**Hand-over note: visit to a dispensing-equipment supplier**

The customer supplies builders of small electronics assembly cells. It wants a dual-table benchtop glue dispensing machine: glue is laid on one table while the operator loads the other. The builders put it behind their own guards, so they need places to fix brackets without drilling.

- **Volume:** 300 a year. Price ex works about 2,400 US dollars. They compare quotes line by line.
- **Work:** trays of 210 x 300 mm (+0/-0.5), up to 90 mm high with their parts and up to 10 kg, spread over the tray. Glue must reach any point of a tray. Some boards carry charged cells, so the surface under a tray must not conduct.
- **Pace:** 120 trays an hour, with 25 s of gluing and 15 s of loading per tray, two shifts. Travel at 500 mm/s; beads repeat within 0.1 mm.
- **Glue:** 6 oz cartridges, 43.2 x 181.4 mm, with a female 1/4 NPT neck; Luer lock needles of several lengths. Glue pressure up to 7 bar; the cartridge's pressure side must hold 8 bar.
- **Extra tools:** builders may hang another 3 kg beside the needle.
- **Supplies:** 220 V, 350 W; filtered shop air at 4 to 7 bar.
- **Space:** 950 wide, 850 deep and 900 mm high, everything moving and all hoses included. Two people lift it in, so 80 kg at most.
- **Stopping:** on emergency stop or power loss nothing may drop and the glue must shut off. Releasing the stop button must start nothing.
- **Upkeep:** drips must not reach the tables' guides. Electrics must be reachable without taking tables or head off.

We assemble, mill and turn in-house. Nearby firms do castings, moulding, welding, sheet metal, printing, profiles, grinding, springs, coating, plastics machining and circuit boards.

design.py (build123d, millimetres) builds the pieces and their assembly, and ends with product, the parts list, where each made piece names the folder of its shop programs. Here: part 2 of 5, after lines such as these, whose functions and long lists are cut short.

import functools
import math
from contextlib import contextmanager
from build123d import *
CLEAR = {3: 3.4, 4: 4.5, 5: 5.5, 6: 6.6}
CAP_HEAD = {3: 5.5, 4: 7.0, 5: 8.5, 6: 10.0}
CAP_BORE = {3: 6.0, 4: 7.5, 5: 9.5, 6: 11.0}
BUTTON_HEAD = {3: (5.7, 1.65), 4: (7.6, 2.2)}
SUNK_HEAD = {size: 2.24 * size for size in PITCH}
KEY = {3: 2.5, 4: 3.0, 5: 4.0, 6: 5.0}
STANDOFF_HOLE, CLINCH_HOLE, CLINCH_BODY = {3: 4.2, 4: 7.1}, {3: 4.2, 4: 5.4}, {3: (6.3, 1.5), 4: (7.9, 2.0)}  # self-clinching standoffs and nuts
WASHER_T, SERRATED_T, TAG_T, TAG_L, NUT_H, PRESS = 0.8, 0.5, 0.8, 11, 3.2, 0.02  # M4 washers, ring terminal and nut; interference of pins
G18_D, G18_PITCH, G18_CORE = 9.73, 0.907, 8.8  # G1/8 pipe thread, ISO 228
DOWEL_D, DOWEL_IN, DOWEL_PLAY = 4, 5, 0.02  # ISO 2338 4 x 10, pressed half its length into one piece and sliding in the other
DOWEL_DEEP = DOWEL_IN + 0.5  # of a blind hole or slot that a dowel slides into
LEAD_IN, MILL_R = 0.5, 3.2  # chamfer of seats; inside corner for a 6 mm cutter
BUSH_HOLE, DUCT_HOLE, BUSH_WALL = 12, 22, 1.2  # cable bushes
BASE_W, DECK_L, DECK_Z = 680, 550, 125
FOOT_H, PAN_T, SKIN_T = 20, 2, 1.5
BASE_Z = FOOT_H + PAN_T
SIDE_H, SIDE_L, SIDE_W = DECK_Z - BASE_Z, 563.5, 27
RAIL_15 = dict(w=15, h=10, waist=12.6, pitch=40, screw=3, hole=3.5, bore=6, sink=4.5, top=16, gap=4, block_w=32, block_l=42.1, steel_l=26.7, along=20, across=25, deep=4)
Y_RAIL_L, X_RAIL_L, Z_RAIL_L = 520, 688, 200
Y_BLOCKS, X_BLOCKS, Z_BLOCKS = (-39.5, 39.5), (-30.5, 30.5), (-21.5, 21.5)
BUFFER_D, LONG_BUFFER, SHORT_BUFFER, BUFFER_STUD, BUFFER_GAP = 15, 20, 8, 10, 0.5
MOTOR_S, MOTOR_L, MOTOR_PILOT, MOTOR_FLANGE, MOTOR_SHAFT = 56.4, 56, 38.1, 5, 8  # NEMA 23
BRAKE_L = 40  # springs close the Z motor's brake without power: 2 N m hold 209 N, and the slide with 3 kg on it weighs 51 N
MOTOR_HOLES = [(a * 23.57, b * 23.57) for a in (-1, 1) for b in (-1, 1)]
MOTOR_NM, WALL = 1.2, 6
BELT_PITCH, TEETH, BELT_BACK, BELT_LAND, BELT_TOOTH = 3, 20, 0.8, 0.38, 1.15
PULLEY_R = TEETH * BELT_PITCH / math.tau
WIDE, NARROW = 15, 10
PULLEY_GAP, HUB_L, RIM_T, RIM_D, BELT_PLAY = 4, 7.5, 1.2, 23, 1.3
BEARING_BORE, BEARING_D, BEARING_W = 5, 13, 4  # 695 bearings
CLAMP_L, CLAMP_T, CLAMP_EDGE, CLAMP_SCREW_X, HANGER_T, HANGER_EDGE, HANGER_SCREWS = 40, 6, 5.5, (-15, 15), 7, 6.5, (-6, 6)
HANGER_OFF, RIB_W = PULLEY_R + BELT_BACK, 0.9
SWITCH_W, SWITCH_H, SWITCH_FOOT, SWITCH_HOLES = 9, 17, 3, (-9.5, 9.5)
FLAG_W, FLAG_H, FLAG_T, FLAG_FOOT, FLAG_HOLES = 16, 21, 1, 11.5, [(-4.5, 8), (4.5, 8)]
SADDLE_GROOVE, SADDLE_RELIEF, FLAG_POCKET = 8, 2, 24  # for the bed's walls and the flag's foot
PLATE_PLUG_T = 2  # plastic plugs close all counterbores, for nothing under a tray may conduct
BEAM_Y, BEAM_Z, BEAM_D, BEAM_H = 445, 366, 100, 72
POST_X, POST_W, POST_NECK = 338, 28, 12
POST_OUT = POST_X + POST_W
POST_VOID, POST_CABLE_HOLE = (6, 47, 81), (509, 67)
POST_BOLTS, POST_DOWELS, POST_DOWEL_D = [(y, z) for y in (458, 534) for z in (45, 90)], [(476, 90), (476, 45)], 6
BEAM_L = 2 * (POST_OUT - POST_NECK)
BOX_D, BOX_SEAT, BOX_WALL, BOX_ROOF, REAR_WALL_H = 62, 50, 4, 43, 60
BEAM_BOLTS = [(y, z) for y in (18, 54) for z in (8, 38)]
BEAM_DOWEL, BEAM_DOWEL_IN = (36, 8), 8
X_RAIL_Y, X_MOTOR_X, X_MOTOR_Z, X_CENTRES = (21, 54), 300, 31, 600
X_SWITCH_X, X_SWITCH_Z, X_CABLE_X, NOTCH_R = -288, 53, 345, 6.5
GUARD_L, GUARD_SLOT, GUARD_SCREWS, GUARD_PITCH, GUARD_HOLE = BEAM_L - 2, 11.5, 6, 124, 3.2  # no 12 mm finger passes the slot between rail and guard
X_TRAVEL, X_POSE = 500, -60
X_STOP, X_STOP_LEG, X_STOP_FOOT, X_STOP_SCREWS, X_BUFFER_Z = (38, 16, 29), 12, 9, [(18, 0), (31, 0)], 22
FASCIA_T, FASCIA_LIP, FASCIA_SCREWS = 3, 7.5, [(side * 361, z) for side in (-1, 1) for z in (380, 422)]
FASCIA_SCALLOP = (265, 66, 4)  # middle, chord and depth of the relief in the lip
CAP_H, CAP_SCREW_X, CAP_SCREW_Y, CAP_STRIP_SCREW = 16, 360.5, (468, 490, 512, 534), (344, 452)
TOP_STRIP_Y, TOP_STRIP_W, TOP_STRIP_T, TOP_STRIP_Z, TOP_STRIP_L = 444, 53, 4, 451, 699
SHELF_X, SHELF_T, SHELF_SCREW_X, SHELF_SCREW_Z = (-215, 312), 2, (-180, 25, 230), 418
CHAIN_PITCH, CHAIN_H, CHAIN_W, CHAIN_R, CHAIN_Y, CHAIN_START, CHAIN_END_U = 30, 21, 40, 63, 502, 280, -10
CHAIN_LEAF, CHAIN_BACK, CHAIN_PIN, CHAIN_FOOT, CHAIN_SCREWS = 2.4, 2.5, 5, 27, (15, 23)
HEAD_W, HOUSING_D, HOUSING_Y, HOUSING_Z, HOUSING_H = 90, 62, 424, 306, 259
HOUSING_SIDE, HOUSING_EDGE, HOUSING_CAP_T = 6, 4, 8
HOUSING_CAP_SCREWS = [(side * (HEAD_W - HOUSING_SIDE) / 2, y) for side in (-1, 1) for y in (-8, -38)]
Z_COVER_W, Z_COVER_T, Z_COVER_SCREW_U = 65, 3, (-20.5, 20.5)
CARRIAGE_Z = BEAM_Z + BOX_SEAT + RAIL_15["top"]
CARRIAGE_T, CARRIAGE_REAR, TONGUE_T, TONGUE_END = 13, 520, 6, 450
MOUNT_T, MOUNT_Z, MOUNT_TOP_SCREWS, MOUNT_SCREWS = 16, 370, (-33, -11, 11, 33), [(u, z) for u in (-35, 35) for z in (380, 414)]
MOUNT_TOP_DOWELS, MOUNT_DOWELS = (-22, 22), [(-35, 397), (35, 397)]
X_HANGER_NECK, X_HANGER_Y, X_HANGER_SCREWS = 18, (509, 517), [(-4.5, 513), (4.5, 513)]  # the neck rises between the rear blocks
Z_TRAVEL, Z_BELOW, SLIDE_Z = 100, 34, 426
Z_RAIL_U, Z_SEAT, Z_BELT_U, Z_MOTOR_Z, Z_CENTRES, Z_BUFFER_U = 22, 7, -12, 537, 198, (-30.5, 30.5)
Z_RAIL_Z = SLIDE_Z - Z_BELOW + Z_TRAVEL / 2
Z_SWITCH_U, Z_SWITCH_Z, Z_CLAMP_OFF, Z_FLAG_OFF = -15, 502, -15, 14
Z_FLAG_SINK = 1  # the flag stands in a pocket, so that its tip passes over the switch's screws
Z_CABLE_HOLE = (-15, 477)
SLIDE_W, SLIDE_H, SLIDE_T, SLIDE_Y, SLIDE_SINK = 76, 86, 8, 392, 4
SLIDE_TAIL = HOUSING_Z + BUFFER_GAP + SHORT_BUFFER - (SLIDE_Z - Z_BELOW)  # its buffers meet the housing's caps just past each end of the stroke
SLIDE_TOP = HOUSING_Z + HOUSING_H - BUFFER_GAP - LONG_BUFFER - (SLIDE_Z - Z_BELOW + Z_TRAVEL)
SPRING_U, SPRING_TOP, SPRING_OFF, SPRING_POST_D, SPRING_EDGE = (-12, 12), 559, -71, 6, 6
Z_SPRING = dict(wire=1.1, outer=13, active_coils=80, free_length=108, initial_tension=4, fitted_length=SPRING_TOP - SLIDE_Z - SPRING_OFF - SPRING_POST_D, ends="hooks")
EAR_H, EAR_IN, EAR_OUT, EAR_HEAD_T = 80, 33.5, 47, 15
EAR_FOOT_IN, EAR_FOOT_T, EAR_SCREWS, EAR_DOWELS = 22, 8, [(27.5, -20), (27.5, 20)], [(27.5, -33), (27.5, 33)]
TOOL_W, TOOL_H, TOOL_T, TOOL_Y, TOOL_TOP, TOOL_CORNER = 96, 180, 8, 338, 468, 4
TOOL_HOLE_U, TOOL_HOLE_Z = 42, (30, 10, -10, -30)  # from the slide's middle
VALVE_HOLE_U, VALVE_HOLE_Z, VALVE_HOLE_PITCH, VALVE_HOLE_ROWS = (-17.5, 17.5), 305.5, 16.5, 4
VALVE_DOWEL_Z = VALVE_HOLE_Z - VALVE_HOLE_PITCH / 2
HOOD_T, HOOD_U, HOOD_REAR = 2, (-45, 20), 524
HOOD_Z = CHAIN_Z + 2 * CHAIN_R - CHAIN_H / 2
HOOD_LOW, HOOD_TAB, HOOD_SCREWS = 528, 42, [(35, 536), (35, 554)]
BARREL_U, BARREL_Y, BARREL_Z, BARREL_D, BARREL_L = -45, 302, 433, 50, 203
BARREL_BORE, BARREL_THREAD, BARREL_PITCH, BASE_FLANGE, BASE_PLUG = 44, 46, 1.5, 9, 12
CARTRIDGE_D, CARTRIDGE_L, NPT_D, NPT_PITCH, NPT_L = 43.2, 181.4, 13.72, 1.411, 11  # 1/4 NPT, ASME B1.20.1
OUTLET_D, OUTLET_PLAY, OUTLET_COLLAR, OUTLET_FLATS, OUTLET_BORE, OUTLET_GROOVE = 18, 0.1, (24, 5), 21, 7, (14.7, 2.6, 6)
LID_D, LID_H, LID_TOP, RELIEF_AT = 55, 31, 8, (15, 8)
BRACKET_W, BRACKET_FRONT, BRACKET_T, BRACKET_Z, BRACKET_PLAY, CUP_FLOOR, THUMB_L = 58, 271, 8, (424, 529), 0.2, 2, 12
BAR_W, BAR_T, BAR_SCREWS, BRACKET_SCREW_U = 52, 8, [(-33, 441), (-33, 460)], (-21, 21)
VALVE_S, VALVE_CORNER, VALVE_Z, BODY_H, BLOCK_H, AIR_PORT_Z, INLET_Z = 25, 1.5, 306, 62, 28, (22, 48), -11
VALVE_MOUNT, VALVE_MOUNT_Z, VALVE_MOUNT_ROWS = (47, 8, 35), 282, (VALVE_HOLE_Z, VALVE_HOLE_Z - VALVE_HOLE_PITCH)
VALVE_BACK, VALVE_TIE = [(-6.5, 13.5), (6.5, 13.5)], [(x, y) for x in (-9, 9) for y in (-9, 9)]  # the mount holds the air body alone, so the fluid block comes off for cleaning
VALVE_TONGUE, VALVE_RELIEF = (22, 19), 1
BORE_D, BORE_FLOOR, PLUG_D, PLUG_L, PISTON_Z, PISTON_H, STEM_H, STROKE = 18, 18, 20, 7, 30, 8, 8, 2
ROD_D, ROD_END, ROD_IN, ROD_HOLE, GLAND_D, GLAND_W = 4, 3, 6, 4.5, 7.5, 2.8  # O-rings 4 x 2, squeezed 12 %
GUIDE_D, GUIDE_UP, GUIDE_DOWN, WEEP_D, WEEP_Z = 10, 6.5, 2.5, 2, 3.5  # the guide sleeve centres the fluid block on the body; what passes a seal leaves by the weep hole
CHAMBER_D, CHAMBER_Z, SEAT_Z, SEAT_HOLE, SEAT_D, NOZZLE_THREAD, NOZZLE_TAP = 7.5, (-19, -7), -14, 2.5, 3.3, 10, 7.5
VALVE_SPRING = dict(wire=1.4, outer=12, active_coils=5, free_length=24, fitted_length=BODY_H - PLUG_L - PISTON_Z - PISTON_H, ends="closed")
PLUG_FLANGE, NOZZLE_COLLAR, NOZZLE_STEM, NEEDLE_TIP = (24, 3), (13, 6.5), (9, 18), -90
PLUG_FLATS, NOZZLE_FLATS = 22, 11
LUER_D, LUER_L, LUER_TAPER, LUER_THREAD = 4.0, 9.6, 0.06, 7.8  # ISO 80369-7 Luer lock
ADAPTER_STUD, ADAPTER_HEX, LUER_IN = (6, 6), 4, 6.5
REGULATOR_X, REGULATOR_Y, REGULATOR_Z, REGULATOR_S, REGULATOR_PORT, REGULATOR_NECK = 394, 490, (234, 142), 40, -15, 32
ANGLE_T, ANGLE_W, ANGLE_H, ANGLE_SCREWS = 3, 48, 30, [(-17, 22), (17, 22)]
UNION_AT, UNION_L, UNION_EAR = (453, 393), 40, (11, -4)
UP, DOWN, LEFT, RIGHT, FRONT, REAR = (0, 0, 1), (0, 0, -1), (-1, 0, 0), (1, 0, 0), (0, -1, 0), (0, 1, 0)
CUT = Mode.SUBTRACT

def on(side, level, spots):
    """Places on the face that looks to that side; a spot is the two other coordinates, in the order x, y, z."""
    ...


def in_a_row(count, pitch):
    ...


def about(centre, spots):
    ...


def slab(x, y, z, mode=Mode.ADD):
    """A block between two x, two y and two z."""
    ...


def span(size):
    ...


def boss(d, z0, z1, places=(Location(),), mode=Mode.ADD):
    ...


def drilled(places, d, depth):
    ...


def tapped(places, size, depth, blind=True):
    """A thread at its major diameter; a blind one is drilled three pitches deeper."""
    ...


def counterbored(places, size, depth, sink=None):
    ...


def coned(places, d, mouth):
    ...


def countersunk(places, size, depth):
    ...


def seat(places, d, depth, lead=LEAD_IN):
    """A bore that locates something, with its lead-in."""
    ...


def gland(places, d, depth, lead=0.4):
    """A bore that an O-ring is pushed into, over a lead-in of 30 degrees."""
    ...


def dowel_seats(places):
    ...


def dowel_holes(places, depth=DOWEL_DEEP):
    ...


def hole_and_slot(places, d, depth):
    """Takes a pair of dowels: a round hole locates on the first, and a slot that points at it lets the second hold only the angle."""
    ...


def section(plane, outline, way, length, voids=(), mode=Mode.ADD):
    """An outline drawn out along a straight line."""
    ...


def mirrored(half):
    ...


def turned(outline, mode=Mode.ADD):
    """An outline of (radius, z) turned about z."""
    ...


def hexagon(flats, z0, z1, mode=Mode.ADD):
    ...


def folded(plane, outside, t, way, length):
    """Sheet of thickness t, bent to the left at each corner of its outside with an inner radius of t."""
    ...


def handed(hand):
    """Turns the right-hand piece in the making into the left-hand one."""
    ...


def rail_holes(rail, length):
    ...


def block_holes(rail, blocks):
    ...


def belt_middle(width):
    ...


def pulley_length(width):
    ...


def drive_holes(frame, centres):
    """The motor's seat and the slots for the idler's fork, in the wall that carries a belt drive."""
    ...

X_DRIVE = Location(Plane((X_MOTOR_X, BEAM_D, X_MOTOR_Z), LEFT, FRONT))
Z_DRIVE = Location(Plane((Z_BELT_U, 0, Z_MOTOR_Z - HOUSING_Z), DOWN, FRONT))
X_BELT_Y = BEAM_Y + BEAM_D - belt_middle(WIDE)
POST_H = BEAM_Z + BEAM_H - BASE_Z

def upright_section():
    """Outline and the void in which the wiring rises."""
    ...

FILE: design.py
def upright(hand):
    """Origin at the foot of the inner front edge."""
    here = lambda spots: about((-BEAM_Y, -BASE_Z), spots)
    outline, void = upright_section()
    step = BASE_W / 2 - POST_X
    with BuildPart() as post:
        section(Plane.XY, outline, UP, POST_H, [void])
        slab((0, step), (0, BEAM_D), (0, SIDE_H), CUT)  # stands on the side member's edge
        slab((0, POST_W - POST_NECK), (0, BEAM_D), (BEAM_Z - BASE_Z, POST_H), CUT)  # carries the beam
        tapped(on(LEFT, step, here(POST_BOLTS)), 6, 16)
        seat(on(LEFT, step, here(POST_DOWELS)), POST_DOWEL_D - PRESS, 12)
        drilled(on(LEFT, step, here([POST_CABLE_HOLE])), DUCT_HOLE, POST_VOID[0] - step)
        counterbored(on(RIGHT, POST_W, about((0, BEAM_Z - BASE_Z), BEAM_BOLTS)), 6, POST_NECK)
        seat(on(RIGHT, POST_W, about((0, BEAM_Z - BASE_Z), [BEAM_DOWEL])), 6 + DOWEL_PLAY, POST_NECK)
        tapped(on(UP, POST_H, [(CAP_SCREW_X - POST_X, y - BEAM_Y) for y in CAP_SCREW_Y]), 4, 10)
        tapped(on(FRONT, 0, [(x - POST_X, z - BASE_Z) for x, z in FASCIA_SCREWS if x > 0]), 3, 6)
        if hand > 0:
            tapped(on(RIGHT, POST_W, here([spot for z in REGULATOR_Z for spot in about((REGULATOR_Y, z), ANGLE_SCREWS)])), 4, 7.5)
            tapped(on(RIGHT, POST_W, here(about(UNION_AT, [UNION_EAR]))), 3, 6.5)
        else:
            counterbored(on(RIGHT, POST_W, here([(X_BELT_Y, BEAM_Z + X_MOTOR_Z)])), 4, POST_NECK)  # X belt's jack screw
        handed(hand)
    return post.part


def make_left_upright():
    return upright(-1)


def make_right_upright():
    return upright(1)


def beam_section():
    """A box under the rails, with lands for the end bolts and dowels, and a trough for the belt behind it."""
    wall, top = BOX_WALL, BOX_SEAT + 1
    outline = [(0, 0), (BEAM_D, 0), (BEAM_D, REAR_WALL_H), (BEAM_D - WALL, REAR_WALL_H), (BEAM_D - WALL, wall), (BOX_D, wall), (BOX_D, top), (0, top)]
    (front, low), (rear, high), land, back = BEAM_BOLTS[0], BEAM_BOLTS[-1], 6, BOX_D - BOX_WALL
    ribs = [corner for y in (front, BEAM_DOWEL[0]) for corner in ((y - land, wall), (y - land, low + land), (y + land, low + land), (y + land, wall))]
    floor = [(wall, wall), *ribs, (rear - land, wall), (rear - land, low + land), (back, low + land)]
    roof = [(back, high - land), (rear - land, high - land), (rear - land, BOX_ROOF), (front + land, BOX_ROOF), (front + land, high - land), (front - land, high - land), (front - land, BOX_ROOF), (wall, BOX_ROOF)]
    return outline, floor + roof


GUARD_FRONT = X_RAIL_Y[1] + RAIL_15["w"] / 2 + GUARD_SLOT
GUARD_HOLES = [(x, BEAM_D - GUARD_HOLE) for x in in_a_row(GUARD_SCREWS, GUARD_PITCH)]
X_STOPS = [Rot(0, 0, turn) * Pos((X_TRAVEL + HEAD_W) / 2 + BUFFER_GAP + LONG_BUFFER, 0, 0) for turn in (0, 180)]
X_STOP_LAND = Pos(0, sum(X_RAIL_Y) / 2, BOX_SEAT + 1)


def make_beam():
    """Origin in the middle of the lower front edge."""
    outline, void = beam_section()
    half, end = RAIL_15["w"] / 2, BEAM_L / 2
    with BuildPart() as beam:
        section(Plane.YZ.offset(-end), outline, RIGHT, BEAM_L, [void])
        slab(span(BEAM_L), (X_RAIL_Y[0] - half - 1, X_RAIL_Y[0] + half + 1), (BOX_SEAT, REAR_WALL_H), CUT)
        slab(span(BEAM_L), (X_RAIL_Y[1] - half, BOX_D), (BOX_SEAT, REAR_WALL_H), CUT)  # the rear rail lies against this shoulder
        tapped(on(UP, BOX_SEAT, [(x, y) for x in rail_holes(RAIL_15, X_RAIL_L) for y in X_RAIL_Y]), 3, 7.5)
        tapped([X_STOP_LAND * stop * Pos(*spot) for stop in X_STOPS for spot in X_STOP_SCREWS], 4, BOX_SEAT + 1 - BOX_ROOF, blind=False)
        with BuildSketch():  # the wiring comes up here from the upright
            with Locations((end, (BOX_D + BEAM_D - WALL) / 2)):
                RectangleRounded(2 * (end - POST_X), BEAM_D - WALL - BOX_D - 2, NOTCH_R)
        extrude(amount=BOX_WALL, mode=CUT)
        drive_holes(X_DRIVE, X_CENTRES)
        tapped(on(UP, REAR_WALL_H, GUARD_HOLES), 3, 5.5)
        tapped(on(REAR, BEAM_D, [(X_SWITCH_X + x, X_SWITCH_Z) for x in SWITCH_HOLES]), 3, WALL, blind=False)
        tapped(on(REAR, BEAM_D, [(x, SHELF_SCREW_Z - BEAM_Z) for x in SHELF_SCREW_X]), 4, WALL, blind=False)
        drilled(on(REAR, BEAM_D, [(X_CABLE_X, X_MOTOR_Z)]), BUSH_HOLE, WALL)
        for side in (LEFT, RIGHT):
            tapped(on(side, side[0] * end, BEAM_BOLTS), 6, 16)
            seat(on(side, side[0] * end, [BEAM_DOWEL]), 6 - PRESS, BEAM_DOWEL_IN)
    return beam.part


X_BUFFER = on(LEFT, 0, [(0, X_BUFFER_Z)])


def make_x_stop():
    """Stands between the rails and holds a buffer in the carriage's way; origin at the foot of the buffer's face."""
    long, wide, high = X_STOP
    with BuildPart() as stop:
        slab((0, long), span(wide), (0, X_STOP_FOOT))
        slab((0, X_STOP_LEG), span(wide), (0, high))
        drilled(on(UP, X_STOP_FOOT, X_STOP_SCREWS), CLEAR[4], X_STOP_FOOT)
        tapped(X_BUFFER, 4, X_STOP_LEG, blind=False)
    return stop.part


def make_belt_guard():
    """Roofs the X belt's trough from end to end; origin in the middle of its front edge."""
    with BuildPart() as guard:
        with BuildSketch():
            RectangleRounded(GUARD_L, BEAM_D - GUARD_FRONT, 2, align=(Align.CENTER, Align.MIN))
        extrude(amount=SKIN_T)
        drilled(on(UP, SKIN_T, about((0, -GUARD_FRONT), GUARD_HOLES)), GUARD_HOLE, SKIN_T)
    return guard.part


def fascia_section():
    return [(0, 0), (FASCIA_T, 0), (FASCIA_T, BEAM_H - FASCIA_T), (FASCIA_LIP, BEAM_H - FASCIA_T), (FASCIA_LIP, BEAM_H), (1.5, BEAM_H), (0, BEAM_H - 1.5)]


def make_front_cover():
    middle, chord, deep = FASCIA_SCALLOP
    radius = chord**2 / (8 * deep) + deep / 2
    with BuildPart() as cover:
        section(Plane.YZ.offset(-POST_OUT), fascia_section(), RIGHT, 2 * POST_OUT)
        with BuildSketch():
            with Locations((middle, FASCIA_LIP - deep + radius)):
                Circle(radius)
            with Locations((-POST_OUT, FASCIA_T), (POST_OUT, FASCIA_T)):  # the lip clears the uprights
                RectangleRounded(2 * POST_NECK + 8, 20, MILL_R, align=(Align.CENTER, Align.MIN))
        extrude(amount=BEAM_H, mode=CUT)
        drilled(on(FRONT, 0, about((0, -BEAM_Z), FASCIA_SCREWS)), CLEAR[3], FASCIA_T)
    return cover.part


def make_top_strip():
    with BuildPart() as strip:
        slab(span(TOP_STRIP_L), (0, TOP_STRIP_W), (-TOP_STRIP_T, 0))
        tapped(on(UP, 0, [(side * CAP_STRIP_SCREW[0], CAP_STRIP_SCREW[1] - TOP_STRIP_Y) for side in (-1, 1)]), 3, TOP_STRIP_T, blind=False)
    return strip.part


def beam_cap(hand):
    """Origin on the upright's top, at its inner front edge."""
    here = lambda spots: on(UP, CAP_H, about((-POST_X, -BEAM_Y), spots))
    with BuildPart() as cap:
        with BuildSketch():
            with Locations((0, -FASCIA_T)):
                RectangleRounded(POST_W, BEAM_D + FASCIA_T, 1, align=Align.MIN)
        extrude(amount=CAP_H)
        with BuildSketch():  # pocket for the top strip
            with Locations((0, TOP_STRIP_Y - BEAM_Y + TOP_STRIP_W / 2)):
                RectangleRounded(TOP_STRIP_L - 2 * POST_X + 7, TOP_STRIP_W + 0.4, MILL_R)
        extrude(amount=TOP_STRIP_Z - BEAM_Z - BEAM_H, mode=CUT)
        counterbored(here([(CAP_SCREW_X, y) for y in CAP_SCREW_Y]), 4, CAP_H)
        drilled(here([CAP_STRIP_SCREW]), CLEAR[3], CAP_H)
        handed(hand)
    return cap.part


def make_left_beam_cap():
    return beam_cap(-1)


def make_right_beam_cap():
    return beam_cap(1)


SHELF_CHAIN_SCREWS = [(CHAIN_START + x, CHAIN_Y + 4) for x in CHAIN_SCREWS]


def make_chain_shelf():
    """Origin on top, over the middle of the beam's rear face."""
    back = BEAM_Y + BEAM_D
    low = SHELF_SCREW_Z - 7 - TOP_STRIP_Z
    with BuildPart() as shelf:
        folded(Plane.YZ.offset(SHELF_X[0]), [(SHELF_T, low), (SHELF_T, 0), (TOP_STRIP_Y + TOP_STRIP_W + 0.5 - back, 0)], SHELF_T, RIGHT, SHELF_X[1] - SHELF_X[0])
        slab((X_MOTOR_X - MOTOR_S / 2 - 4, SHELF_X[1]), (0, SHELF_T), (low, BEAM_Z + X_MOTOR_Z + MOTOR_S / 2 + 4 - TOP_STRIP_Z), CUT)  # clears the X motor
        drilled(on(REAR, SHELF_T, [(x, SHELF_SCREW_Z - TOP_STRIP_Z) for x in SHELF_SCREW_X]), CLEAR[4], SHELF_T)
        drilled(on(UP, 0, about((0, -back), SHELF_CHAIN_SCREWS)), CLINCH_HOLE[3], SHELF_T)
    return shelf.part


def make_regulator_bracket():
    """Origin on the regulator's axis, under the shelf."""
    wall = POST_OUT - REGULATOR_X
    with BuildPart() as bracket:
        folded(Plane.XZ.offset(ANGLE_W / 2), [(wall, ANGLE_H), (wall, 0), (REGULATOR_S / 2, 0)], ANGLE_T, REAR, ANGLE_W)
        chamfer(bracket.edges().filter_by(Axis.Z).group_by(Axis.X)[-1], 12)
        drilled(on(UP, ANGLE_T, [(0, 0)]), REGULATOR_NECK + 0.5, ANGLE_T)
        drilled(on(RIGHT, wall + ANGLE_T, ANGLE_SCREWS), CLEAR[4], ANGLE_T)
    return bracket.part


# ---------------------------------------------------------------- head

CARRIAGE_BLOCK_SCREWS = [(u, BEAM_Y + rail + y) for rail in X_RAIL_Y for u, y in block_holes(RAIL_15, X_BLOCKS)]
CARRIAGE_SINK, MOUNT_SINK = 4.5, 5.5
MOUNT_TOP = CARRIAGE_Z + CARRIAGE_T - TONGUE_T


def make_x_carriage():
    """Origin under the middle of the front edge; the tongue leaves the beam by the slot over the front cover."""
    here = lambda spots: on(UP, CARRIAGE_T, about((0, -HOUSING_Y), spots))
    with BuildPart() as carriage:
        slab(span(HEAD_W), (0, CARRIAGE_REAR - HOUSING_Y), (0, CARRIAGE_T))
        slab(span(HEAD_W), (0, TONGUE_END - HOUSING_Y), (0, CARRIAGE_T - TONGUE_T), CUT)
        counterbored(here(CARRIAGE_BLOCK_SCREWS), 3, CARRIAGE_T, CARRIAGE_SINK)
        counterbored(here(X_HANGER_SCREWS), 4, CARRIAGE_T, CARRIAGE_SINK)
        drilled(on(UP, CARRIAGE_T, [(u, MOUNT_T / 2) for u in MOUNT_TOP_SCREWS]), CLEAR[5], TONGUE_T)
        dowel_holes(on(DOWN, CARRIAGE_T - TONGUE_T, [(u, MOUNT_T / 2) for u in MOUNT_TOP_DOWELS]), TONGUE_T)
    return carriage.part


MOUNT_PINS = on(UP, MOUNT_TOP - MOUNT_Z, [(u, MOUNT_T / 2) for u in MOUNT_TOP_DOWELS]), on(FRONT, 0, about((0, -MOUNT_Z), MOUNT_DOWELS))


def make_z_mount():
    high = MOUNT_TOP - MOUNT_Z
    with BuildPart() as mount:
        slab(span(HEAD_W), (0, MOUNT_T), (0, high))
        counterbored(on(REAR, MOUNT_T, about((0, -MOUNT_Z), MOUNT_SCREWS)), 5, MOUNT_T, MOUNT_SINK)
        tapped(on(UP, high, [(u, MOUNT_T / 2) for u in MOUNT_TOP_SCREWS]), 5, 12)
        for places in MOUNT_PINS:
            dowel_seats(places)
    return mount.part


Z_PAD = (Z_RAIL_U - RAIL_15["w"] / 2, Z_RAIL_U + RAIL_15["w"] / 2 + 2)


def housing_section():
    out = HEAD_W / 2
    side = [(out, 0), (out, -HOUSING_D), (out - HOUSING_EDGE, -HOUSING_D), (out - HOUSING_EDGE, 10 - HOUSING_D), (out - HOUSING_SIDE, 13 - HOUSING_D), (out - HOUSING_SIDE, -WALL)]
    pad = [(Z_PAD[1], -WALL), (Z_PAD[1], -Z_SEAT - 1), (Z_PAD[0], -Z_SEAT - 1), (Z_PAD[0], -WALL)]
    return side + pad + [(-u, y) for u, y in reversed(side)]


def make_z_housing():
    """Origin in the middle of the lower rear edge."""
    back = lambda spots: on(REAR, 0, about((0, -HOUSING_Z), spots))
    with BuildPart() as housing:
        section(Plane.XY, housing_section(), UP, HOUSING_H)
        slab((Z_PAD[0], Z_PAD[0] + RAIL_15["w"]), (-Z_SEAT - 1, -Z_SEAT), (0, HOUSING_H), CUT)  # rail seat with its shoulder
        tapped(back([(Z_RAIL_U, Z_RAIL_Z + z) for z in rail_holes(RAIL_15, Z_RAIL_L)]), 3, Z_SEAT, blind=False)
        dowel_holes(back(MOUNT_DOWELS), WALL)
        tapped(back(MOUNT_SCREWS), 5, WALL, blind=False)
        tapped(back(HOOD_SCREWS), 4, WALL, blind=False)
        tapped(back([(Z_SWITCH_U, Z_SWITCH_Z + z) for z in SWITCH_HOLES]), 3, WALL, blind=False)
        drilled(back([Z_CABLE_HOLE]), BUSH_HOLE, WALL)
        drive_holes(Z_DRIVE, Z_CENTRES)
        for side, z in ((DOWN, 0), (UP, HOUSING_H)):
            tapped(on(side, z, HOUSING_CAP_SCREWS), 3, 7)
    return housing.part


LUG_Y, LUG_POSTS = SLIDE_Y - SLIDE_T - HOUSING_Y, [(u, SPRING_TOP - HOUSING_Z - HOUSING_H) for u in SPRING_U]


def z_cap(jack):
    """Origin in the face that lies on the housing; the lower cap takes the Z belt's jack screw, the upper one the springs."""
    with BuildPart() as cap:
        with BuildSketch():
            with Locations((0, -HOUSING_D / 2)):
                Rectangle(HEAD_W, HOUSING_D)
            with Locations((0, Z_COVER_T - HOUSING_D)):  # takes the cover
                RectangleRounded(Z_COVER_W + 3.4, 10, 1.6, align=(Align.CENTER, Align.MAX), mode=CUT)
        extrude(amount=HOUSING_CAP_T)
        drilled(on(UP, HOUSING_CAP_T, HOUSING_CAP_SCREWS), CLEAR[3], HOUSING_CAP_T)
        tapped(on(FRONT, Z_COVER_T - HOUSING_D, [(u, HOUSING_CAP_T / 2) for u in Z_COVER_SCREW_U]), 3, 6)
        if jack:
            counterbored(on(UP, HOUSING_CAP_T, [(-Z_BELT_U, -belt_middle(NARROW))]), 4, HOUSING_CAP_T)
        else:
            slab(span(2 * (SPRING_U[1] + SPRING_EDGE)), (LUG_Y, LUG_Y + SLIDE_T), (LUG_POSTS[0][1] - SPRING_EDGE, 0))
            tapped(on(FRONT, LUG_Y, LUG_POSTS), 4, SLIDE_T, blind=False)
    return cap.part


def make_z_top_cap():
    return z_cap(False)


def make_z_bottom_cap():
    return z_cap(True)


Z_COVER_SCREWS = [(u, z) for u in Z_COVER_SCREW_U for z in (-HOUSING_CAP_T / 2, HOUSING_H + HOUSING_CAP_T / 2)]


def make_z_cover():
    with BuildPart() as cover:
        slab(span(Z_COVER_W), (0, Z_COVER_T), (-HOUSING_CAP_T, HOUSING_H + HOUSING_CAP_T))
        drilled(on(FRONT, 0, Z_COVER_SCREWS), CLEAR[3], Z_COVER_T)
    return cover.part


SLIDE_PAD = HOUSING_Y - Z_SEAT - RAIL_15["top"] - SLIDE_Y
SLIDE_BLOCK_SCREWS = [(Z_RAIL_U + u, z) for z, u in block_holes(RAIL_15, Z_BLOCKS)]
SLIDE_HANGER_SCREWS = [(Z_BELT_U + HANGER_OFF + HANGER_T / 2, Z_CLAMP_OFF + z) for z in HANGER_SCREWS]
SLIDE_BUFFERS = {name: on(side, z, [(u, -SLIDE_T / 2) for u in Z_BUFFER_U]) for name, side, z in (("Long buffer", UP, SLIDE_TOP), ("Short buffer", DOWN, SLIDE_TAIL))}
SLIDE_DOWELS = on(FRONT, -SLIDE_T, [(side * u, z) for side in (-1, 1) for u, z in EAR_DOWELS])


def make_z_slide():
    """Origin on the plate's rear face, midway between the guide blocks; its tail takes the springs."""
    front = lambda spots: on(FRONT, -SLIDE_T, spots)
    with BuildPart() as slide:
        slab(span(SLIDE_W), (-SLIDE_T, 0), (SLIDE_TAIL, SLIDE_TOP))
        slab((Z_RAIL_U - RAIL_15["block_w"] / 2, SLIDE_W / 2), (0, SLIDE_PAD), span(SLIDE_H))
        with BuildSketch(Plane.XZ):
            with Locations((Z_SWITCH_U - FLAG_FOOT / 2, Z_FLAG_OFF)):
                RectangleRounded(FLAG_POCKET, FLAG_POCKET, MILL_R)
        extrude(amount=Z_FLAG_SINK, dir=FRONT, mode=CUT)
        counterbored(front(SLIDE_BLOCK_SCREWS), 3, SLIDE_T + SLIDE_PAD, SLIDE_SINK)
        drilled(front(SLIDE_HANGER_SCREWS), CLEAR[4], SLIDE_T)
        tapped(front([(-u, z) for u, z in EAR_SCREWS] + [(u, SPRING_OFF) for u in SPRING_U]), 4, SLIDE_T, blind=False)
        tapped(front(EAR_SCREWS), 4, 10)
        tapped(front([(Z_SWITCH_U - u, Z_FLAG_OFF + z) for z, u in FLAG_HOLES]), 3, SLIDE_T, blind=False)
        for places in SLIDE_BUFFERS.values():
            tapped(places, 4, BUFFER_STUD + 1.5)
        dowel_seats(SLIDE_DOWELS)
    return slide.part


EAR_REACH = SLIDE_Y - SLIDE_T - TOOL_Y - TOOL_T
EAR_PIN = on(FRONT, -EAR_REACH, [(TOOL_HOLE_U, 0)])


def ear_section():
    blade, head = SLIDE_W / 2, EAR_HEAD_T - EAR_REACH
    return [(EAR_FOOT_IN, 0), (blade, 0), (blade, head), (EAR_OUT, head), (EAR_OUT, -EAR_REACH), (EAR_IN, -EAR_REACH), (EAR_IN, -EAR_FOOT_T), (EAR_FOOT_IN, -EAR_FOOT_T)]


def make_z_ear():
    """Reaches from the slide through a slot of the housing to the tool plate; origin on the slide's front, in the head's middle."""
    with BuildPart() as ear:
        section(Plane.XY.offset(-EAR_H / 2), ear_section(), UP, EAR_H)
        drilled(on(FRONT, -EAR_FOOT_T, EAR_SCREWS), CLEAR[4], EAR_FOOT_T)
        tapped(on(FRONT, -EAR_REACH, [(TOOL_HOLE_U, z) for z in TOOL_HOLE_Z]), 4, 10)
        hole_and_slot(on(REAR, 0, EAR_DOWELS), DOWEL_D, EAR_FOOT_T)
        dowel_seats(EAR_PIN)
    return ear.part


def make_tool_plate():
    """Origin in the middle of the upper front edge."""
    front = lambda spots: on(FRONT, 0, about((0, -TOOL_TOP), spots))
    with BuildPart() as plate:
        with BuildSketch(Plane.XZ):
            RectangleRounded(TOOL_W, TOOL_H, TOOL_CORNER, align=(Align.CENTER, Align.MAX))
        extrude(amount=TOOL_T, dir=REAR)
        counterbored(front([(side * TOOL_HOLE_U, SLIDE_Z + z) for side in (-1, 1) for z in TOOL_HOLE_Z]), 4, TOOL_T)
        tapped(front([(u, VALVE_HOLE_Z + row * VALVE_HOLE_PITCH) for u in VALVE_HOLE_U for row in range(VALVE_HOLE_ROWS)] + BAR_SCREWS), 4, TOOL_T, blind=False)
        dowel_holes(front([(0, VALVE_DOWEL_Z + row * VALVE_HOLE_PITCH) for row in range(VALVE_HOLE_ROWS + 1)]))  # behind the valve, for its mount in each row
        hole_and_slot(on(REAR, TOOL_T, [(u, SLIDE_Z - TOOL_TOP) for u in span(2 * TOOL_HOLE_U)]), DOWEL_D, DOWEL_DEEP)
    return plate.part


HOOD_CHAIN_SCREWS = [(CHAIN_END_U + u, CHAIN_Y + 4) for u in CHAIN_SCREWS]


def make_chain_bracket():
    """Roofs the Z motor and carries the chain's end; origin on top, over the middle of the housing's back."""
    t, low, gap = HOOD_T, HOOD_LOW - HOOD_Z, 2 * HOOD_T
    rear, side, tab_top = HOOD_REAR - HOUSING_Y, HOOD_U[1], -14
    with BuildPart() as hood:
        folded(Plane.XZ.offset(-gap), [(side, low), (side, 0), (HOOD_U[0], 0)], t, REAR, rear - gap)
        folded(Plane.XY.offset(low), [(side - t, 3 * gap), (side - t, 0), (HOOD_TAB, 0)], t, UP, tab_top - low)
        section(Plane.YZ.offset(side - t), [(rear, low), (rear, tab_top), (rear / 3, low)], RIGHT, t, mode=CUT)
        drilled(on(REAR, t, about((0, -HOOD_Z), HOOD_SCREWS)), CLEAR[4], t)
        drilled(on(UP, 0, about((0, -HOUSING_Y), HOOD_CHAIN_SCREWS)), CLINCH_HOLE[3], t)
    return hood.part


def coil(spring):
    with BuildPart() as tube:
        boss(spring["outer"], 0, spring["fitted_length"])
        boss(spring["outer"] - 2 * spring["wire"], 0, spring["fitted_length"], mode=CUT)
    return tube.part


def make_z_spring():
    return coil(Z_SPRING)


# ---------------------------------------------------------------- barrel

BAR_Y = TOOL_Y - BAR_T
BAR_LOW, BAR_HIGH = BRACKET_Z[0] - CUP_FLOOR, BRACKET_Z[1] + BRACKET_T
BAR_BRACKET_SCREWS = [(u, z + BRACKET_T / 2) for z in BRACKET_Z for u in BRACKET_SCREW_U]


def make_barrel_bar():
    with BuildPart() as bar:
        slab(span(BAR_W), (0, BAR_T), (0, BAR_HIGH - BAR_LOW))
        counterbored(on(FRONT, 0, about((-BARREL_U, -BAR_LOW), BAR_SCREWS)), 4, BAR_T)
        countersunk(on(REAR, BAR_T, about((0, -BAR_LOW), BAR_BRACKET_SCREWS)), 3, BAR_T)
    return bar.part


def barrel_bracket(floor):
    """Origin on the barrel's axis; the lower one has a floor on which the barrel stands."""
    front, rear = BRACKET_FRONT - BARREL_Y, BAR_Y - BARREL_Y
    with BuildPart() as bracket:
        slab(span(BRACKET_W), (front, rear), (-floor, BRACKET_T))
        seat(on(UP, BRACKET_T, [(0, 0)]), BARREL_D + BRACKET_PLAY, BRACKET_T)
        if floor:
            drilled(on(UP, 0, [(0, 0)]), 32, floor)
        tapped(on(FRONT, front, [(0, BRACKET_T / 2)]), 4, 8, blind=False)
        tapped(on(REAR, rear, [(u, BRACKET_T / 2) for u in BRACKET_SCREW_U]), 3, 9)
    return bracket.part


def make_upper_barrel_bracket():
    return barrel_bracket(0)


def make_lower_barrel_bracket():
    return barrel_bracket(CUP_FLOOR)


BARREL_SOCKET, THREAD_RELIEF, BASE_NECK, BASE_SEAL = 17, 3, 43.8, (47.1, 3.5)  # an O-ring 43 x 2 lies in the base's thread relief
BASE_PINS = [(-18, 0), (18, 0)]  # for a pin spanner
SPIGOT, LID_BORE, LID_RELIEF = (47.9, 6), 48.4, 50.4
LID_GROOVE, LID_UNDERCUT, LID_THREAD = (51.3, -4.1, -1.5), -5.5, (-19, -10)  # an O-ring 48 x 2 stays in the cap and seals on the barrel's spigot, hand-tight

def make_barrel():
    out, bore, socket = BARREL_D / 2, BARREL_BORE / 2, BARREL_THREAD / 2
    seal, spigot, shoulder = BASE_SEAL[0] / 2, SPIGOT[0] / 2, BARREL_L - SPIGOT[1]
    with BuildPart() as barrel:
        turned([(seal + LEAD_IN, 0), (out, 0), (out, shoulder + spigot - out), (spigot, shoulder), (spigot, BARREL_L - 2 * LEAD_IN), (spigot - LEAD_IN, BARREL_L), (bore, BARREL_L),
                (bore, BARREL_SOCKET), (socket, BARREL_SOCKET), (socket, BASE_SEAL[1] + seal - socket), (seal, BASE_SEAL[1]), (seal, LEAD_IN)])
    return barrel.part


def make_barrel_base():
    out, plug, neck, bore = BARREL_D / 2, BARREL_THREAD / 2, BASE_NECK / 2, OUTLET_D / 2
    with BuildPart() as base:
        turned([(bore, -BASE_FLANGE), (out - LEAD_IN, -BASE_FLANGE), (out, LEAD_IN - BASE_FLANGE), (out, 0), (neck, 0), (neck, THREAD_RELIEF), (plug, THREAD_RELIEF), (plug, BASE_PLUG - 1),
                (plug - 1, BASE_PLUG), (bore + 1, BASE_PLUG), (bore, BASE_PLUG - 2)])
        drilled(on(DOWN, -BASE_FLANGE, BASE_PINS), 4.5, 5)
    return base.part


OUTLET_TOP = BASE_PLUG + OUTLET_COLLAR[1]
OUTLET_TAPPED, NPT_NECK = 7, (11.2, 2.2)


def make_outlet_adapter():
    """Screwed into the cartridge's neck, it slides through the base; the glue touches neither barrel nor base."""
    r, collar, stud, (root, wide, z) = (OUTLET_D - OUTLET_PLAY) / 2, OUTLET_COLLAR[0] / 2, NPT_D / 2, OUTLET_GROOVE
    low, end = -BASE_FLANGE, OUTLET_TOP + NPT_L
    with BuildPart() as adapter:
        turned([(OUTLET_BORE / 2, low), (r - LEAD_IN, low), (r, low + LEAD_IN), (r, z - wide / 2), (root / 2, z - wide / 2), (root / 2, z + wide / 2), (r, z + wide / 2), (r, BASE_PLUG), (collar, BASE_PLUG),
                (collar, OUTLET_TOP), (NPT_NECK[0] / 2, OUTLET_TOP), (NPT_NECK[0] / 2, OUTLET_TOP + NPT_NECK[1]), (stud, OUTLET_TOP + NPT_NECK[1]), (stud, end - 1), (stud - 1, end), (OUTLET_BORE / 2, end)])
        drilled(on(DOWN, low, [(0, 0)]), G18_D, OUTLET_TAPPED)
        drilled(on(DOWN, low, [(0, 0)]), G18_CORE, OUTLET_TAPPED + 2)
        spanner_flats(OUTLET_FLATS, BASE_PLUG, OUTLET_TOP)
    return adapter.part


def make_barrel_cap():
    """Origin under the crown, which stops on the barrel's rim."""
    out, thread, bore, relief, low = LID_D / 2, BARREL_D / 2, LID_BORE / 2, LID_RELIEF / 2, LID_TOP - LID_H
    (root, under, over), (first, last) = LID_GROOVE, LID_THREAD
    with BuildPart() as cap:
        turned([(0, 0), (bore, 0), (bore, over), (root / 2, over), (root / 2, under), (bore, under), (bore, LID_UNDERCUT), (relief, LID_UNDERCUT), (relief, last), (thread, last), (thread, first),
                (relief, first + thread - relief), (relief, low + LEAD_IN), (relief + LEAD_IN, low), (out - LEAD_IN, low), (out, low + LEAD_IN), (out, LID_TOP - 1), (out - 1, LID_TOP), (0, LID_TOP)])
        drilled(on(UP, LID_TOP, [(0, 0)]), G18_D, LID_TOP)
        tapped(on(UP, LID_TOP, [RELIEF_AT]), 5, LID_TOP, blind=False)
    return cap.part


# ---------------------------------------------------------------- needle valve


VALVE_PINS = on(REAR, VALVE_MOUNT[1], [(0, VALVE_DOWEL_Z + row * VALVE_HOLE_PITCH - VALVE_MOUNT_Z) for row in (0, 1)])


def make_valve_mount():
    """Its lower row of holes meets the tool plate's when the valve is set higher."""
    (wide, thick, high), joint = VALVE_MOUNT, VALVE_Z - VALVE_MOUNT_Z
    with BuildPart() as mount:
        with BuildSketch(Plane.XZ) as outline:
            Rectangle(wide, high, align=(Align.CENTER, Align.MIN))
            Rectangle(VALVE_TONGUE[0], joint + VALVE_TONGUE[1], align=(Align.CENTER, Align.MIN))
            fillet(outline.vertices().group_by(Axis.Y)[-2].sort_by(Axis.X)[1:3], 1.6)
        extrude(amount=thick, dir=REAR)
        with BuildSketch(Plane.XZ):  # the fluid block hangs free
            RectangleRounded(VALVE_S + 1, 2 * (joint + 2), MILL_R)
        extrude(amount=VALVE_RELIEF, dir=REAR, mode=CUT)
        counterbored(on(FRONT, 0, [(u, z - VALVE_MOUNT_Z) for u in VALVE_HOLE_U for z in VALVE_MOUNT_ROWS]), 4, thick)
        countersunk(on(REAR, thick, about((0, joint), VALVE_BACK)), 3, thick)
        dowel_seats(VALVE_PINS)
    return mount.part


def valve_bar(z0, z1):
    with BuildSketch(Plane.XY.offset(z0)) as outline:
        RectangleRounded(VALVE_S, VALVE_S, VALVE_CORNER)
    extrude(outline.sketch, z1 - z0)


def make_valve_body():
    top, foot, mouth = on(UP, BODY_H, [(0, 0)]), on(DOWN, 0, [(0, 0)]), AIR_PORT_Z[1] - 4
    with BuildPart() as body:
        valve_bar(0, BODY_H)
        drilled(top, PLUG_D - 1, BODY_H - mouth)  # the piston's seal passes the upper port without touching
        gland(on(UP, mouth, [(0, 0)]), BORE_D, mouth - BORE_FLOOR)
        drilled(top, PLUG_D, PLUG_L + 1.5)  # M20 x 1
        seat(top, PLUG_SEAT, PLUG_GROOVE[1], 0.3)  # plain bore for the cap's O-ring
        drilled(foot, ROD_HOLE, BORE_FLOOR)
        seat(foot, GUIDE_D, GUIDE_UP)
        gland(on(DOWN, GUIDE_UP, [(0, 0)]), GLAND_D, GLAND_W)
        drilled(on(RIGHT, VALVE_S / 2, [(0, WEEP_Z)]), WEEP_D, VALVE_S / 2)
        tapped(on(FRONT, -VALVE_S / 2, [(0, z) for z in AIR_PORT_Z]), 5, 5, blind=False)
        tapped(on(DOWN, 0, VALVE_TIE), 3, 8)
        tapped(on(REAR, VALVE_S / 2, VALVE_BACK), 3, 5)
    return body.part


def make_fluid_block():
    top, foot, inlet = on(UP, 0, [(0, 0)]), on(DOWN, -BLOCK_H, [(0, 0)]), on(FRONT, -VALVE_S / 2, [(0, INLET_Z)])
    with BuildPart() as block:
        valve_bar(-BLOCK_H, 0)
        seat(top, GUIDE_D, GUIDE_DOWN)
        gland(on(UP, -GUIDE_DOWN, [(0, 0)]), GLAND_D, GLAND_W)
        drilled(foot, ROD_HOLE, BLOCK_H)
        gland(on(DOWN, CHAMBER_Z[0], [(0, 0)]), CHAMBER_D, CHAMBER_Z[1] - CHAMBER_Z[0])  # glue chamber; it centres the nozzle
        drilled(foot, NOZZLE_THREAD - 1, BLOCK_H + CHAMBER_Z[0])
        drilled(foot, NOZZLE_THREAD, NOZZLE_TAP)  # M10 x 1
        drilled(inlet, G18_D, 6.5)
        drilled(inlet, G18_CORE, 8)
        drilled(inlet, 4.5, VALVE_S / 2)
        drilled(on(UP, 0, VALVE_TIE), CLEAR[3], BLOCK_H)
    return block.part


PLUG_GROOVE, PLUG_SEAT = (18.1, 2), 20.5
PISTON_D, PISTON_GROOVE, PISTON_BORE, STEM_D = BORE_D - 0.2, (14.6, 2.6), ROD_END - PRESS, 7  # the piston floats on its seal, so the rod finds the seat
GUIDE_SLEEVE, GUIDE_GROOVE = (GUIDE_D - 0.04, ROD_D + 0.05, GUIDE_UP + GUIDE_DOWN - 0.1), (8.4, 2.5)


def spanner_flats(across, z0, z1):
    for side in (-1, 1):
        slab(span(across), (side * across / 2, side * across), (z0, z1), CUT)


def make_valve_cap():
    (flange, high), (root, wide), plug = PLUG_FLANGE, PLUG_GROOVE, PLUG_D / 2
    with BuildPart() as cap:
        turned([(2.5, -PLUG_L), (plug - 0.7, -PLUG_L), (plug, 0.7 - PLUG_L), (plug, -wide), (root / 2, -wide), (root / 2, 0), (flange / 2, 0), (flange / 2, high - LEAD_IN), (flange / 2 - LEAD_IN, high), (2.5, high)])
        spanner_flats(PLUG_FLATS, 0, high)
    return cap.part


def make_valve_piston():
    out, (root, wide), bore = PISTON_D / 2, PISTON_GROOVE, PISTON_BORE / 2
    low, high = (PISTON_H - wide) / 2, (PISTON_H + wide) / 2
    with BuildPart() as piston:
        turned([(bore, 0), (out - LEAD_IN, 0), (out, LEAD_IN), (out, low), (root / 2, low), (root / 2, high), (out, high), (out, PISTON_H), (STEM_D / 2, PISTON_H), (STEM_D / 2, PISTON_H + STEM_H - LEAD_IN),
                (STEM_D / 2 - LEAD_IN, PISTON_H + STEM_H), (0, PISTON_H + STEM_H), (0, ROD_IN + 2), (bore, ROD_IN + 2)])
        coned(on(DOWN, 0, [(0, 0)]), PISTON_BORE, ROD_END + 0.4)
    return piston.part


ROD_TIP = 1
ROD_Z = SEAT_Z - (SEAT_D - ROD_TIP) / 2
ROD_L = PISTON_Z + ROD_IN - ROD_Z


def make_valve_rod():
    """Its end is pressed into the piston up to the shoulder."""
    r, end, shoulder = ROD_D / 2, ROD_END / 2, ROD_L - ROD_IN
    with BuildPart() as rod:
        turned([(0, 0), (ROD_TIP / 2, 0), (r, r - ROD_TIP / 2), (r, shoulder), (end, shoulder), (end, ROD_L - 0.3), (end - 0.3, ROD_L), (0, ROD_L)])
    return rod.part


def ring(outer, bore, length):
    with BuildPart() as bush:
        boss(outer, 0, length)
        boss(bore, 0, length, mode=CUT)
    return bush.part


def make_guide_sleeve():
    """Origin at its lower end; its groove joins the cross hole to the body's weep hole at any angle."""
    (outer, bore, long), (root, wide), weep = GUIDE_SLEEVE, GUIDE_GROOVE, GUIDE_DOWN + WEEP_Z
    r, low, high = outer / 2, weep - wide / 2, weep + wide / 2
    with BuildPart() as sleeve:
        turned([(bore / 2, 0), (r - 0.3, 0), (r, 0.3), (r, low), (root / 2, low), (root / 2, high), (r, high), (r, long - 0.3), (r - 0.3, long), (bore / 2, long)])
        drilled(on(RIGHT, r, [(0, weep)]), WEEP_D, r)
    return sleeve.part


def make_valve_spring():
    return coil(VALVE_SPRING)


NOZZLE_Z = -BLOCK_H
NOZZLE_IN, NOZZLE_END = SEAT_Z - NOZZLE_Z, -NOZZLE_COLLAR[1] - NOZZLE_STEM[1]
NOZZLE_BORE, NOZZLE_NECK, NOZZLE_TAPPED, NOZZLE_SCREW = (3, 8), (8.4, 2), 8, NOZZLE_TAP - 1
NOZZLE_PILOT, NOZZLE_GROOVE = CHAMBER_D - 0.04, (5.1, 2, 11.2)
LUER_Z = NOZZLE_Z + NOZZLE_END - ADAPTER_HEX - LUER_L


def make_nozzle():
    """Origin at the shoulder, which is screwed home under the fluid block; its end is tapped M6 for a Luer lock adapter.
    Its top is the valve's seat: 224 N at 7 bar on 3.6 mm2 of steel. An O-ring in the pilot seals it."""
    thread, neck, collar, stem = NOZZLE_THREAD / 2, NOZZLE_NECK[0] / 2, NOZZLE_COLLAR[0] / 2, NOZZLE_STEM[0] / 2
    pilot, hole, bore, (root, wide, z) = NOZZLE_PILOT / 2, SEAT_HOLE / 2, NOZZLE_BORE[0] / 2, NOZZLE_GROOVE
    with BuildPart() as nozzle:
        turned([(bore, NOZZLE_BORE[1]), (hole, NOZZLE_BORE[1] + 0.15), (hole, NOZZLE_IN + hole - SEAT_D / 2), (SEAT_D / 2, NOZZLE_IN), (pilot - 0.3, NOZZLE_IN), (pilot, NOZZLE_IN - 0.3),
                (pilot, z + wide / 2), (root / 2, z + wide / 2), (root / 2, z - wide / 2), (pilot, z - wide / 2), (pilot, NOZZLE_SCREW), (thread - 0.7, NOZZLE_SCREW), (thread, NOZZLE_SCREW - 0.7),
                (thread, NOZZLE_NECK[1]), (neck, NOZZLE_NECK[1]), (neck, 0), (collar, 0), (collar, -NOZZLE_COLLAR[1]), (stem, -NOZZLE_COLLAR[1]), (stem, NOZZLE_END + 0.3), (stem - 0.3, NOZZLE_END), (bore, NOZZLE_END)])
        tapped(on(DOWN, NOZZLE_END, [(0, 0)]), ADAPTER_STUD[0], NOZZLE_TAPPED)
        spanner_flats(NOZZLE_FLATS, -NOZZLE_COLLAR[1], 0)
    return nozzle.part


# ---------------------------------------------------------------- standard parts


def shank(size, length):
    tip = 0.12 * size
    return [(0, -length), (size / 2 - tip, -length), (size / 2, tip - length)]


def make_cap_screw(size, length):
    r = CAP_HEAD[size] / 2
    with BuildPart() as screw:
        turned([*shank(size, length), (size / 2, 0), (r, 0), (r, 0.9 * size), (0.9 * r, size), (0, size)])
        hexagon(KEY[size], 0.45 * size, size, mode=CUT)
    return screw.part


def make_button_screw(size, length):
    head, high = BUTTON_HEAD[size]
    with BuildPart() as screw:
        with BuildSketch(Plane.XZ):
            with BuildLine():
                Polyline((0.22 * head, high), (0, high), *shank(size, length), (size / 2, 0), (head / 2, 0), (head / 2, 0.15 * high))
                RadiusArc((head / 2, 0.15 * high), (0.22 * head, high), -0.6 * head)
            make_face()
        revolve(axis=Axis.Z)
        hexagon(KEY[size] - 0.5, 0.4 * high, high, mode=CUT)
    return screw.part


def make_sunk_screw(size, length):
    r = SUNK_HEAD[size] / 2
    with BuildPart() as screw:
        turned([*shank(size, length), (size / 2, size / 2 - r), (r, 0), (0, 0)])
        hexagon(KEY[size] - 0.5, -0.4 * size, 0, mode=CUT)
    return screw.part


def make_nut(size, flats, high):
    with BuildPart() as nut:
        hexagon(flats, 0, high)
        boss(size, 0, high, mode=CUT)
    return nut.part


def make_clinch_nut(size):
    """Its body stands on the sheet at z = 0."""
    with BuildPart() as nut:
        boss(CLINCH_BODY[size][0], 0, CLINCH_BODY[size][1])
        boss(CLINCH_HOLE[size], -0.9, 0)
        boss(size, -0.9, CLINCH_BODY[size][1], mode=CUT)
    return nut.part


def make_ring_nut(thread, outer, high):
    """A fluted nut for a panel thread."""
    with BuildPart() as nut:
        boss(outer, 0, high)
        with Locations((0, 0, high / 2)), PolarLocations(outer / 2 + 0.6, 8):
            Cylinder(1.5, high, mode=CUT)
        boss(thread, 0, high, mode=CUT)
    return nut.part


def make_dowel(d, length):
    with BuildPart() as pin:
        boss(d, 0, length)
        chamfer(pin.edges().filter_by(GeomType.CIRCLE), 0.1 * d)
    return pin.part


def make_hole_plug():
    """Closes a counterbore for M4; its top is at z = 0."""
    r = (CAP_BORE[4] + PRESS) / 2
    with BuildPart() as plug:
        turned([(0, -PLATE_PLUG_T), (r - 0.3, -PLATE_PLUG_T), (r, 0.3 - PLATE_PLUG_T), (r, 0), (0, 0)])
    return plug.part


def make_stud(size, length):
    with BuildPart() as stud:
        turned([(0, 0), (size / 2, 0), *[(r, -z) for r, z in reversed(shank(size, length))]])
    return stud.part


def make_o_ring(bore, cord):
    with BuildPart() as seal:
        Torus((bore + cord) / 2, cord / 2)
    return seal.part


def make_pad(top, tip, high, hole, recess, floor):
    """A rubber foot with a recess for its screw; it stands on z = 0."""
    with BuildPart() as pad:
        turned([(hole / 2, 0), (top / 2, 0), (tip / 2, high), (recess / 2, high), (recess / 2, floor), (hole / 2, floor)])
    return pad.part


def make_buffer(high):
    """A polyurethane cylinder bonded to a steel disc with a stud; it stands on z = 0."""
    r = BUFFER_D / 2
    with BuildPart() as buffer:
        turned([*shank(4, BUFFER_STUD), (2, 0), (r, 0), (r, high - 1), (r - 1, high), (0, high)])
    return buffer.part


def make_cable_bush(hole, length):
    """Its flange stands on z = 0; the lip behind the wall is left off."""
    r, bore = hole / 2, hole / 2 - BUSH_WALL
    with BuildPart() as bush:
        turned([(bore, -length), (r, -length), (r, 0), (r + 1.5, 0), (r + 1.5, 1), (bore, 1)])
    return bush.part


def make_thumb_screw(size, length, head, high):
    with BuildPart() as screw:
        turned([*shank(size, length), (size / 2, 0), (head / 2, 0), (head / 2, high - 0.6), (head / 2 - 0.6, high), (0, high)])
        with Locations((0, 0, high / 2)), PolarLocations(head / 2, 20):
            Box(0.5, 0.5, high, rotation=(0, 0, 45), mode=CUT)
    return screw.part


SPRING_POST_GROOVE = (HOUSING_D - Z_COVER_T + LUG_Y) / 2


def make_spring_post():
    r, groove = SPRING_POST_D / 2, SPRING_POST_GROOVE
    with BuildPart() as post:
        turned([*shank(4, 5.5), (2, 0), (r, 0), (r, groove - 1), (r - 1, groove), (r, groove + 1), (r, groove + 6), (0, groove + 6)])
        slab(span(0.8), span(2 * r), (groove + 4.5, groove + 6), CUT)
    return post.part


# ---------------------------------------------------------------- guides and drives


def rail_section(rail, play=0.0):
    w, n, h = rail["w"] / 2 + play, rail["waist"] / 2 + play, rail["h"]
    return mirrored([(w, -play), (w, 0.45 * h), (n, 0.58 * h), (n, 0.68 * h), (w, 0.8 * h), (w, 0.95 * h + play), (w - 0.05 * h, h + play)])


def make_rail(rail, length):
    with BuildPart() as bar:
        section(Plane.YZ.offset(-length / 2), rail_section(rail), RIGHT, length)
        holes = on(UP, rail["h"], [(x, 0) for x in rail_holes(rail, length)])
        drilled(holes, rail["hole"], rail["h"])
        drilled(holes, rail["bore"], rail["sink"])
    return bar.part


def make_guide_block(rail):
    length, wide = rail["block_l"], rail["block_w"]
    with BuildPart() as block:
        slab(span(rail["steel_l"]), span(wide), (rail["gap"], rail["top"]))
        slab(span(length), span(wide - 1), (rail["gap"], rail["top"] - 1))  # ball returns and wipers
        section(Plane.YZ.offset(-length / 2), rail_section(rail, 0.05), RIGHT, length, mode=CUT)
        drilled(on(UP, rail["top"], block_holes(rail, [0])), rail["screw"], rail["deep"])
    return block.part


MOTOR_REAR, MOTOR_PLUG, BRAKE_PLUG = 14, (MOTOR_S / 2 + 6, 8 - MOTOR_L), -MOTOR_L - BRAKE_L / 2


def motor_slice(z0, z1):
    """A length of the motor behind its flange, with room for the screws' heads."""
    with BuildSketch(Plane.XY.offset(z0)) as outline:
        Rectangle(MOTOR_S, MOTOR_S)
        with Locations(*[(1.15 * x, 1.15 * y) for x, y in MOTOR_HOLES]):
            RectangleRounded(16.6, 16.6, 4.5, mode=CUT)
    extrude(outline.sketch, z1 - z0)


def make_motor_flange():
    with BuildPart() as flange:
        with BuildSketch():
            RectangleRounded(MOTOR_S, MOTOR_S, 4)
        extrude(amount=-MOTOR_FLANGE)
        boss(MOTOR_PILOT, 0, 1.6)
        drilled(on(UP, 0, MOTOR_HOLES), 5.1, MOTOR_FLANGE)
        boss(MOTOR_SHAFT + 0.1, -MOTOR_FLANGE, 2, mode=CUT)
    return flange.part


def make_motor_stator():
    with BuildPart() as stator:
        motor_slice(MOTOR_REAR - MOTOR_L, -MOTOR_FLANGE)
        boss(38.4, MOTOR_REAR - MOTOR_L, -MOTOR_FLANGE, mode=CUT)
    return stator.part


def make_motor_end():
    """The rear end cap with its keyed socket."""
    with BuildPart() as end:
        motor_slice(-MOTOR_L, MOTOR_REAR - MOTOR_L)
        slab((0, MOTOR_PLUG[0]), span(14), (MOTOR_PLUG[1] - 4, MOTOR_PLUG[1] + 4))
        drilled(on(UP, MOTOR_REAR - MOTOR_L, [(0, 0)]), MOTOR_SHAFT + 0.1, 8)
    return end.part


def make_motor_brake():
    """The case of the Z motor's spring brake, behind the end cap."""
    with BuildPart() as brake:
        motor_slice(-MOTOR_L - BRAKE_L, -MOTOR_L)
        slab((0, MOTOR_PLUG[0]), span(8), (BRAKE_PLUG - 3, BRAKE_PLUG + 3))  # keyed socket
    return brake.part


def make_motor_rotor(shaft):
    with BuildPart() as rotor:
        boss(MOTOR_SHAFT, MOTOR_REAR - MOTOR_L - 7.9, shaft)
        boss(38, MOTOR_REAR - MOTOR_L + 0.1, -MOTOR_FLANGE - 0.1)
        flat = MOTOR_SHAFT / 2 - 0.5
        slab((flat, MOTOR_SHAFT), span(MOTOR_SHAFT), (PULLEY_GAP, shaft), CUT)
        slab(span(MOTOR_SHAFT), (flat, MOTOR_SHAFT), (PULLEY_GAP, shaft), CUT)
    return rotor.part


SET_SCREWS = [*on(RIGHT, 0, [(0, -HUB_L / 2)]), *on(REAR, 0, [(0, -HUB_L / 2)])]


def toothed_wheel(width):
    with BuildSketch() as teeth:
        Circle(PULLEY_R - BELT_LAND)
        with PolarLocations(PULLEY_R - BELT_LAND - 0.2, TEETH, start_angle=180 / TEETH):
            Circle(1.05, mode=CUT)
    extrude(teeth.sketch, pulley_length(width))
    boss(RIM_D, 0, RIM_T)
    boss(RIM_D, pulley_length(width) - RIM_T, pulley_length(width))


def make_pulley(width):
    with BuildPart() as pulley:
        toothed_wheel(width)
        boss(16, -HUB_L, 0)
        boss(MOTOR_SHAFT, -HUB_L, pulley_length(width), mode=CUT)
        boss(4, 0, 8, SET_SCREWS, CUT)
    return pulley.part


def make_set_screw():
    with BuildPart() as screw:
        turned([*shank(4, 5), (2, 0), (0, 0)])
        hexagon(2, -1.9, 0, mode=CUT)
    return screw.part


def make_idler(width):
    with BuildPart() as idler:
        toothed_wheel(width)
        boss(11, 0, pulley_length(width), mode=CUT)
        drilled([*on(UP, pulley_length(width), [(0, 0)]), *on(DOWN, 0, [(0, 0)])], BEARING_D - 0.012, BEARING_W)
    return idler.part


def make_belt(width, centres):
    half_turn = TEETH * BELT_PITCH / 2

    def point(s, out):
        lap, s = divmod(s, centres + half_turn)
        turn = max(s - centres, 0) / PULLEY_R
        x, y = min(s, centres) + (PULLEY_R + out) * math.sin(turn), (PULLEY_R + out) * math.cos(turn)
        return (centres - x, -y) if lap else (x, y)

    root, tip = -BELT_LAND, -BELT_LAND - BELT_TOOTH
    inside = [point((k + 0.5) * BELT_PITCH + s, out) for k in range(2 * centres // BELT_PITCH + TEETH) for s, out in ((-1, root), (-0.4, tip), (0.4, tip), (1, root))]
    with BuildPart() as belt:
        with BuildLine() as back:
            r = PULLEY_R + BELT_BACK
            Line((0, -r), (centres, -r))
            ThreePointArc((centres, -r), (centres + r, 0), (centres, r))
            Line((centres, r), (0, r))
            ThreePointArc((0, r), (-r, 0), (0, -r))
        extrude(Face(back.wire(), [Wire.make_polygon(inside)]), width, dir=UP)
    return belt.part


def make_home_switch():
    with BuildPart() as switch:
        slab(span(26), span(SWITCH_W), (0, SWITCH_FOOT))
        slab(span(7), span(SWITCH_W), (0, SWITCH_H))
        slab(span(7), span(3.5), (SWITCH_FOOT, SWITCH_H), CUT)
        drilled(on(UP, SWITCH_FOOT, [(x, 0) for x in SWITCH_HOLES]), 3.2, SWITCH_FOOT)
    return switch.part
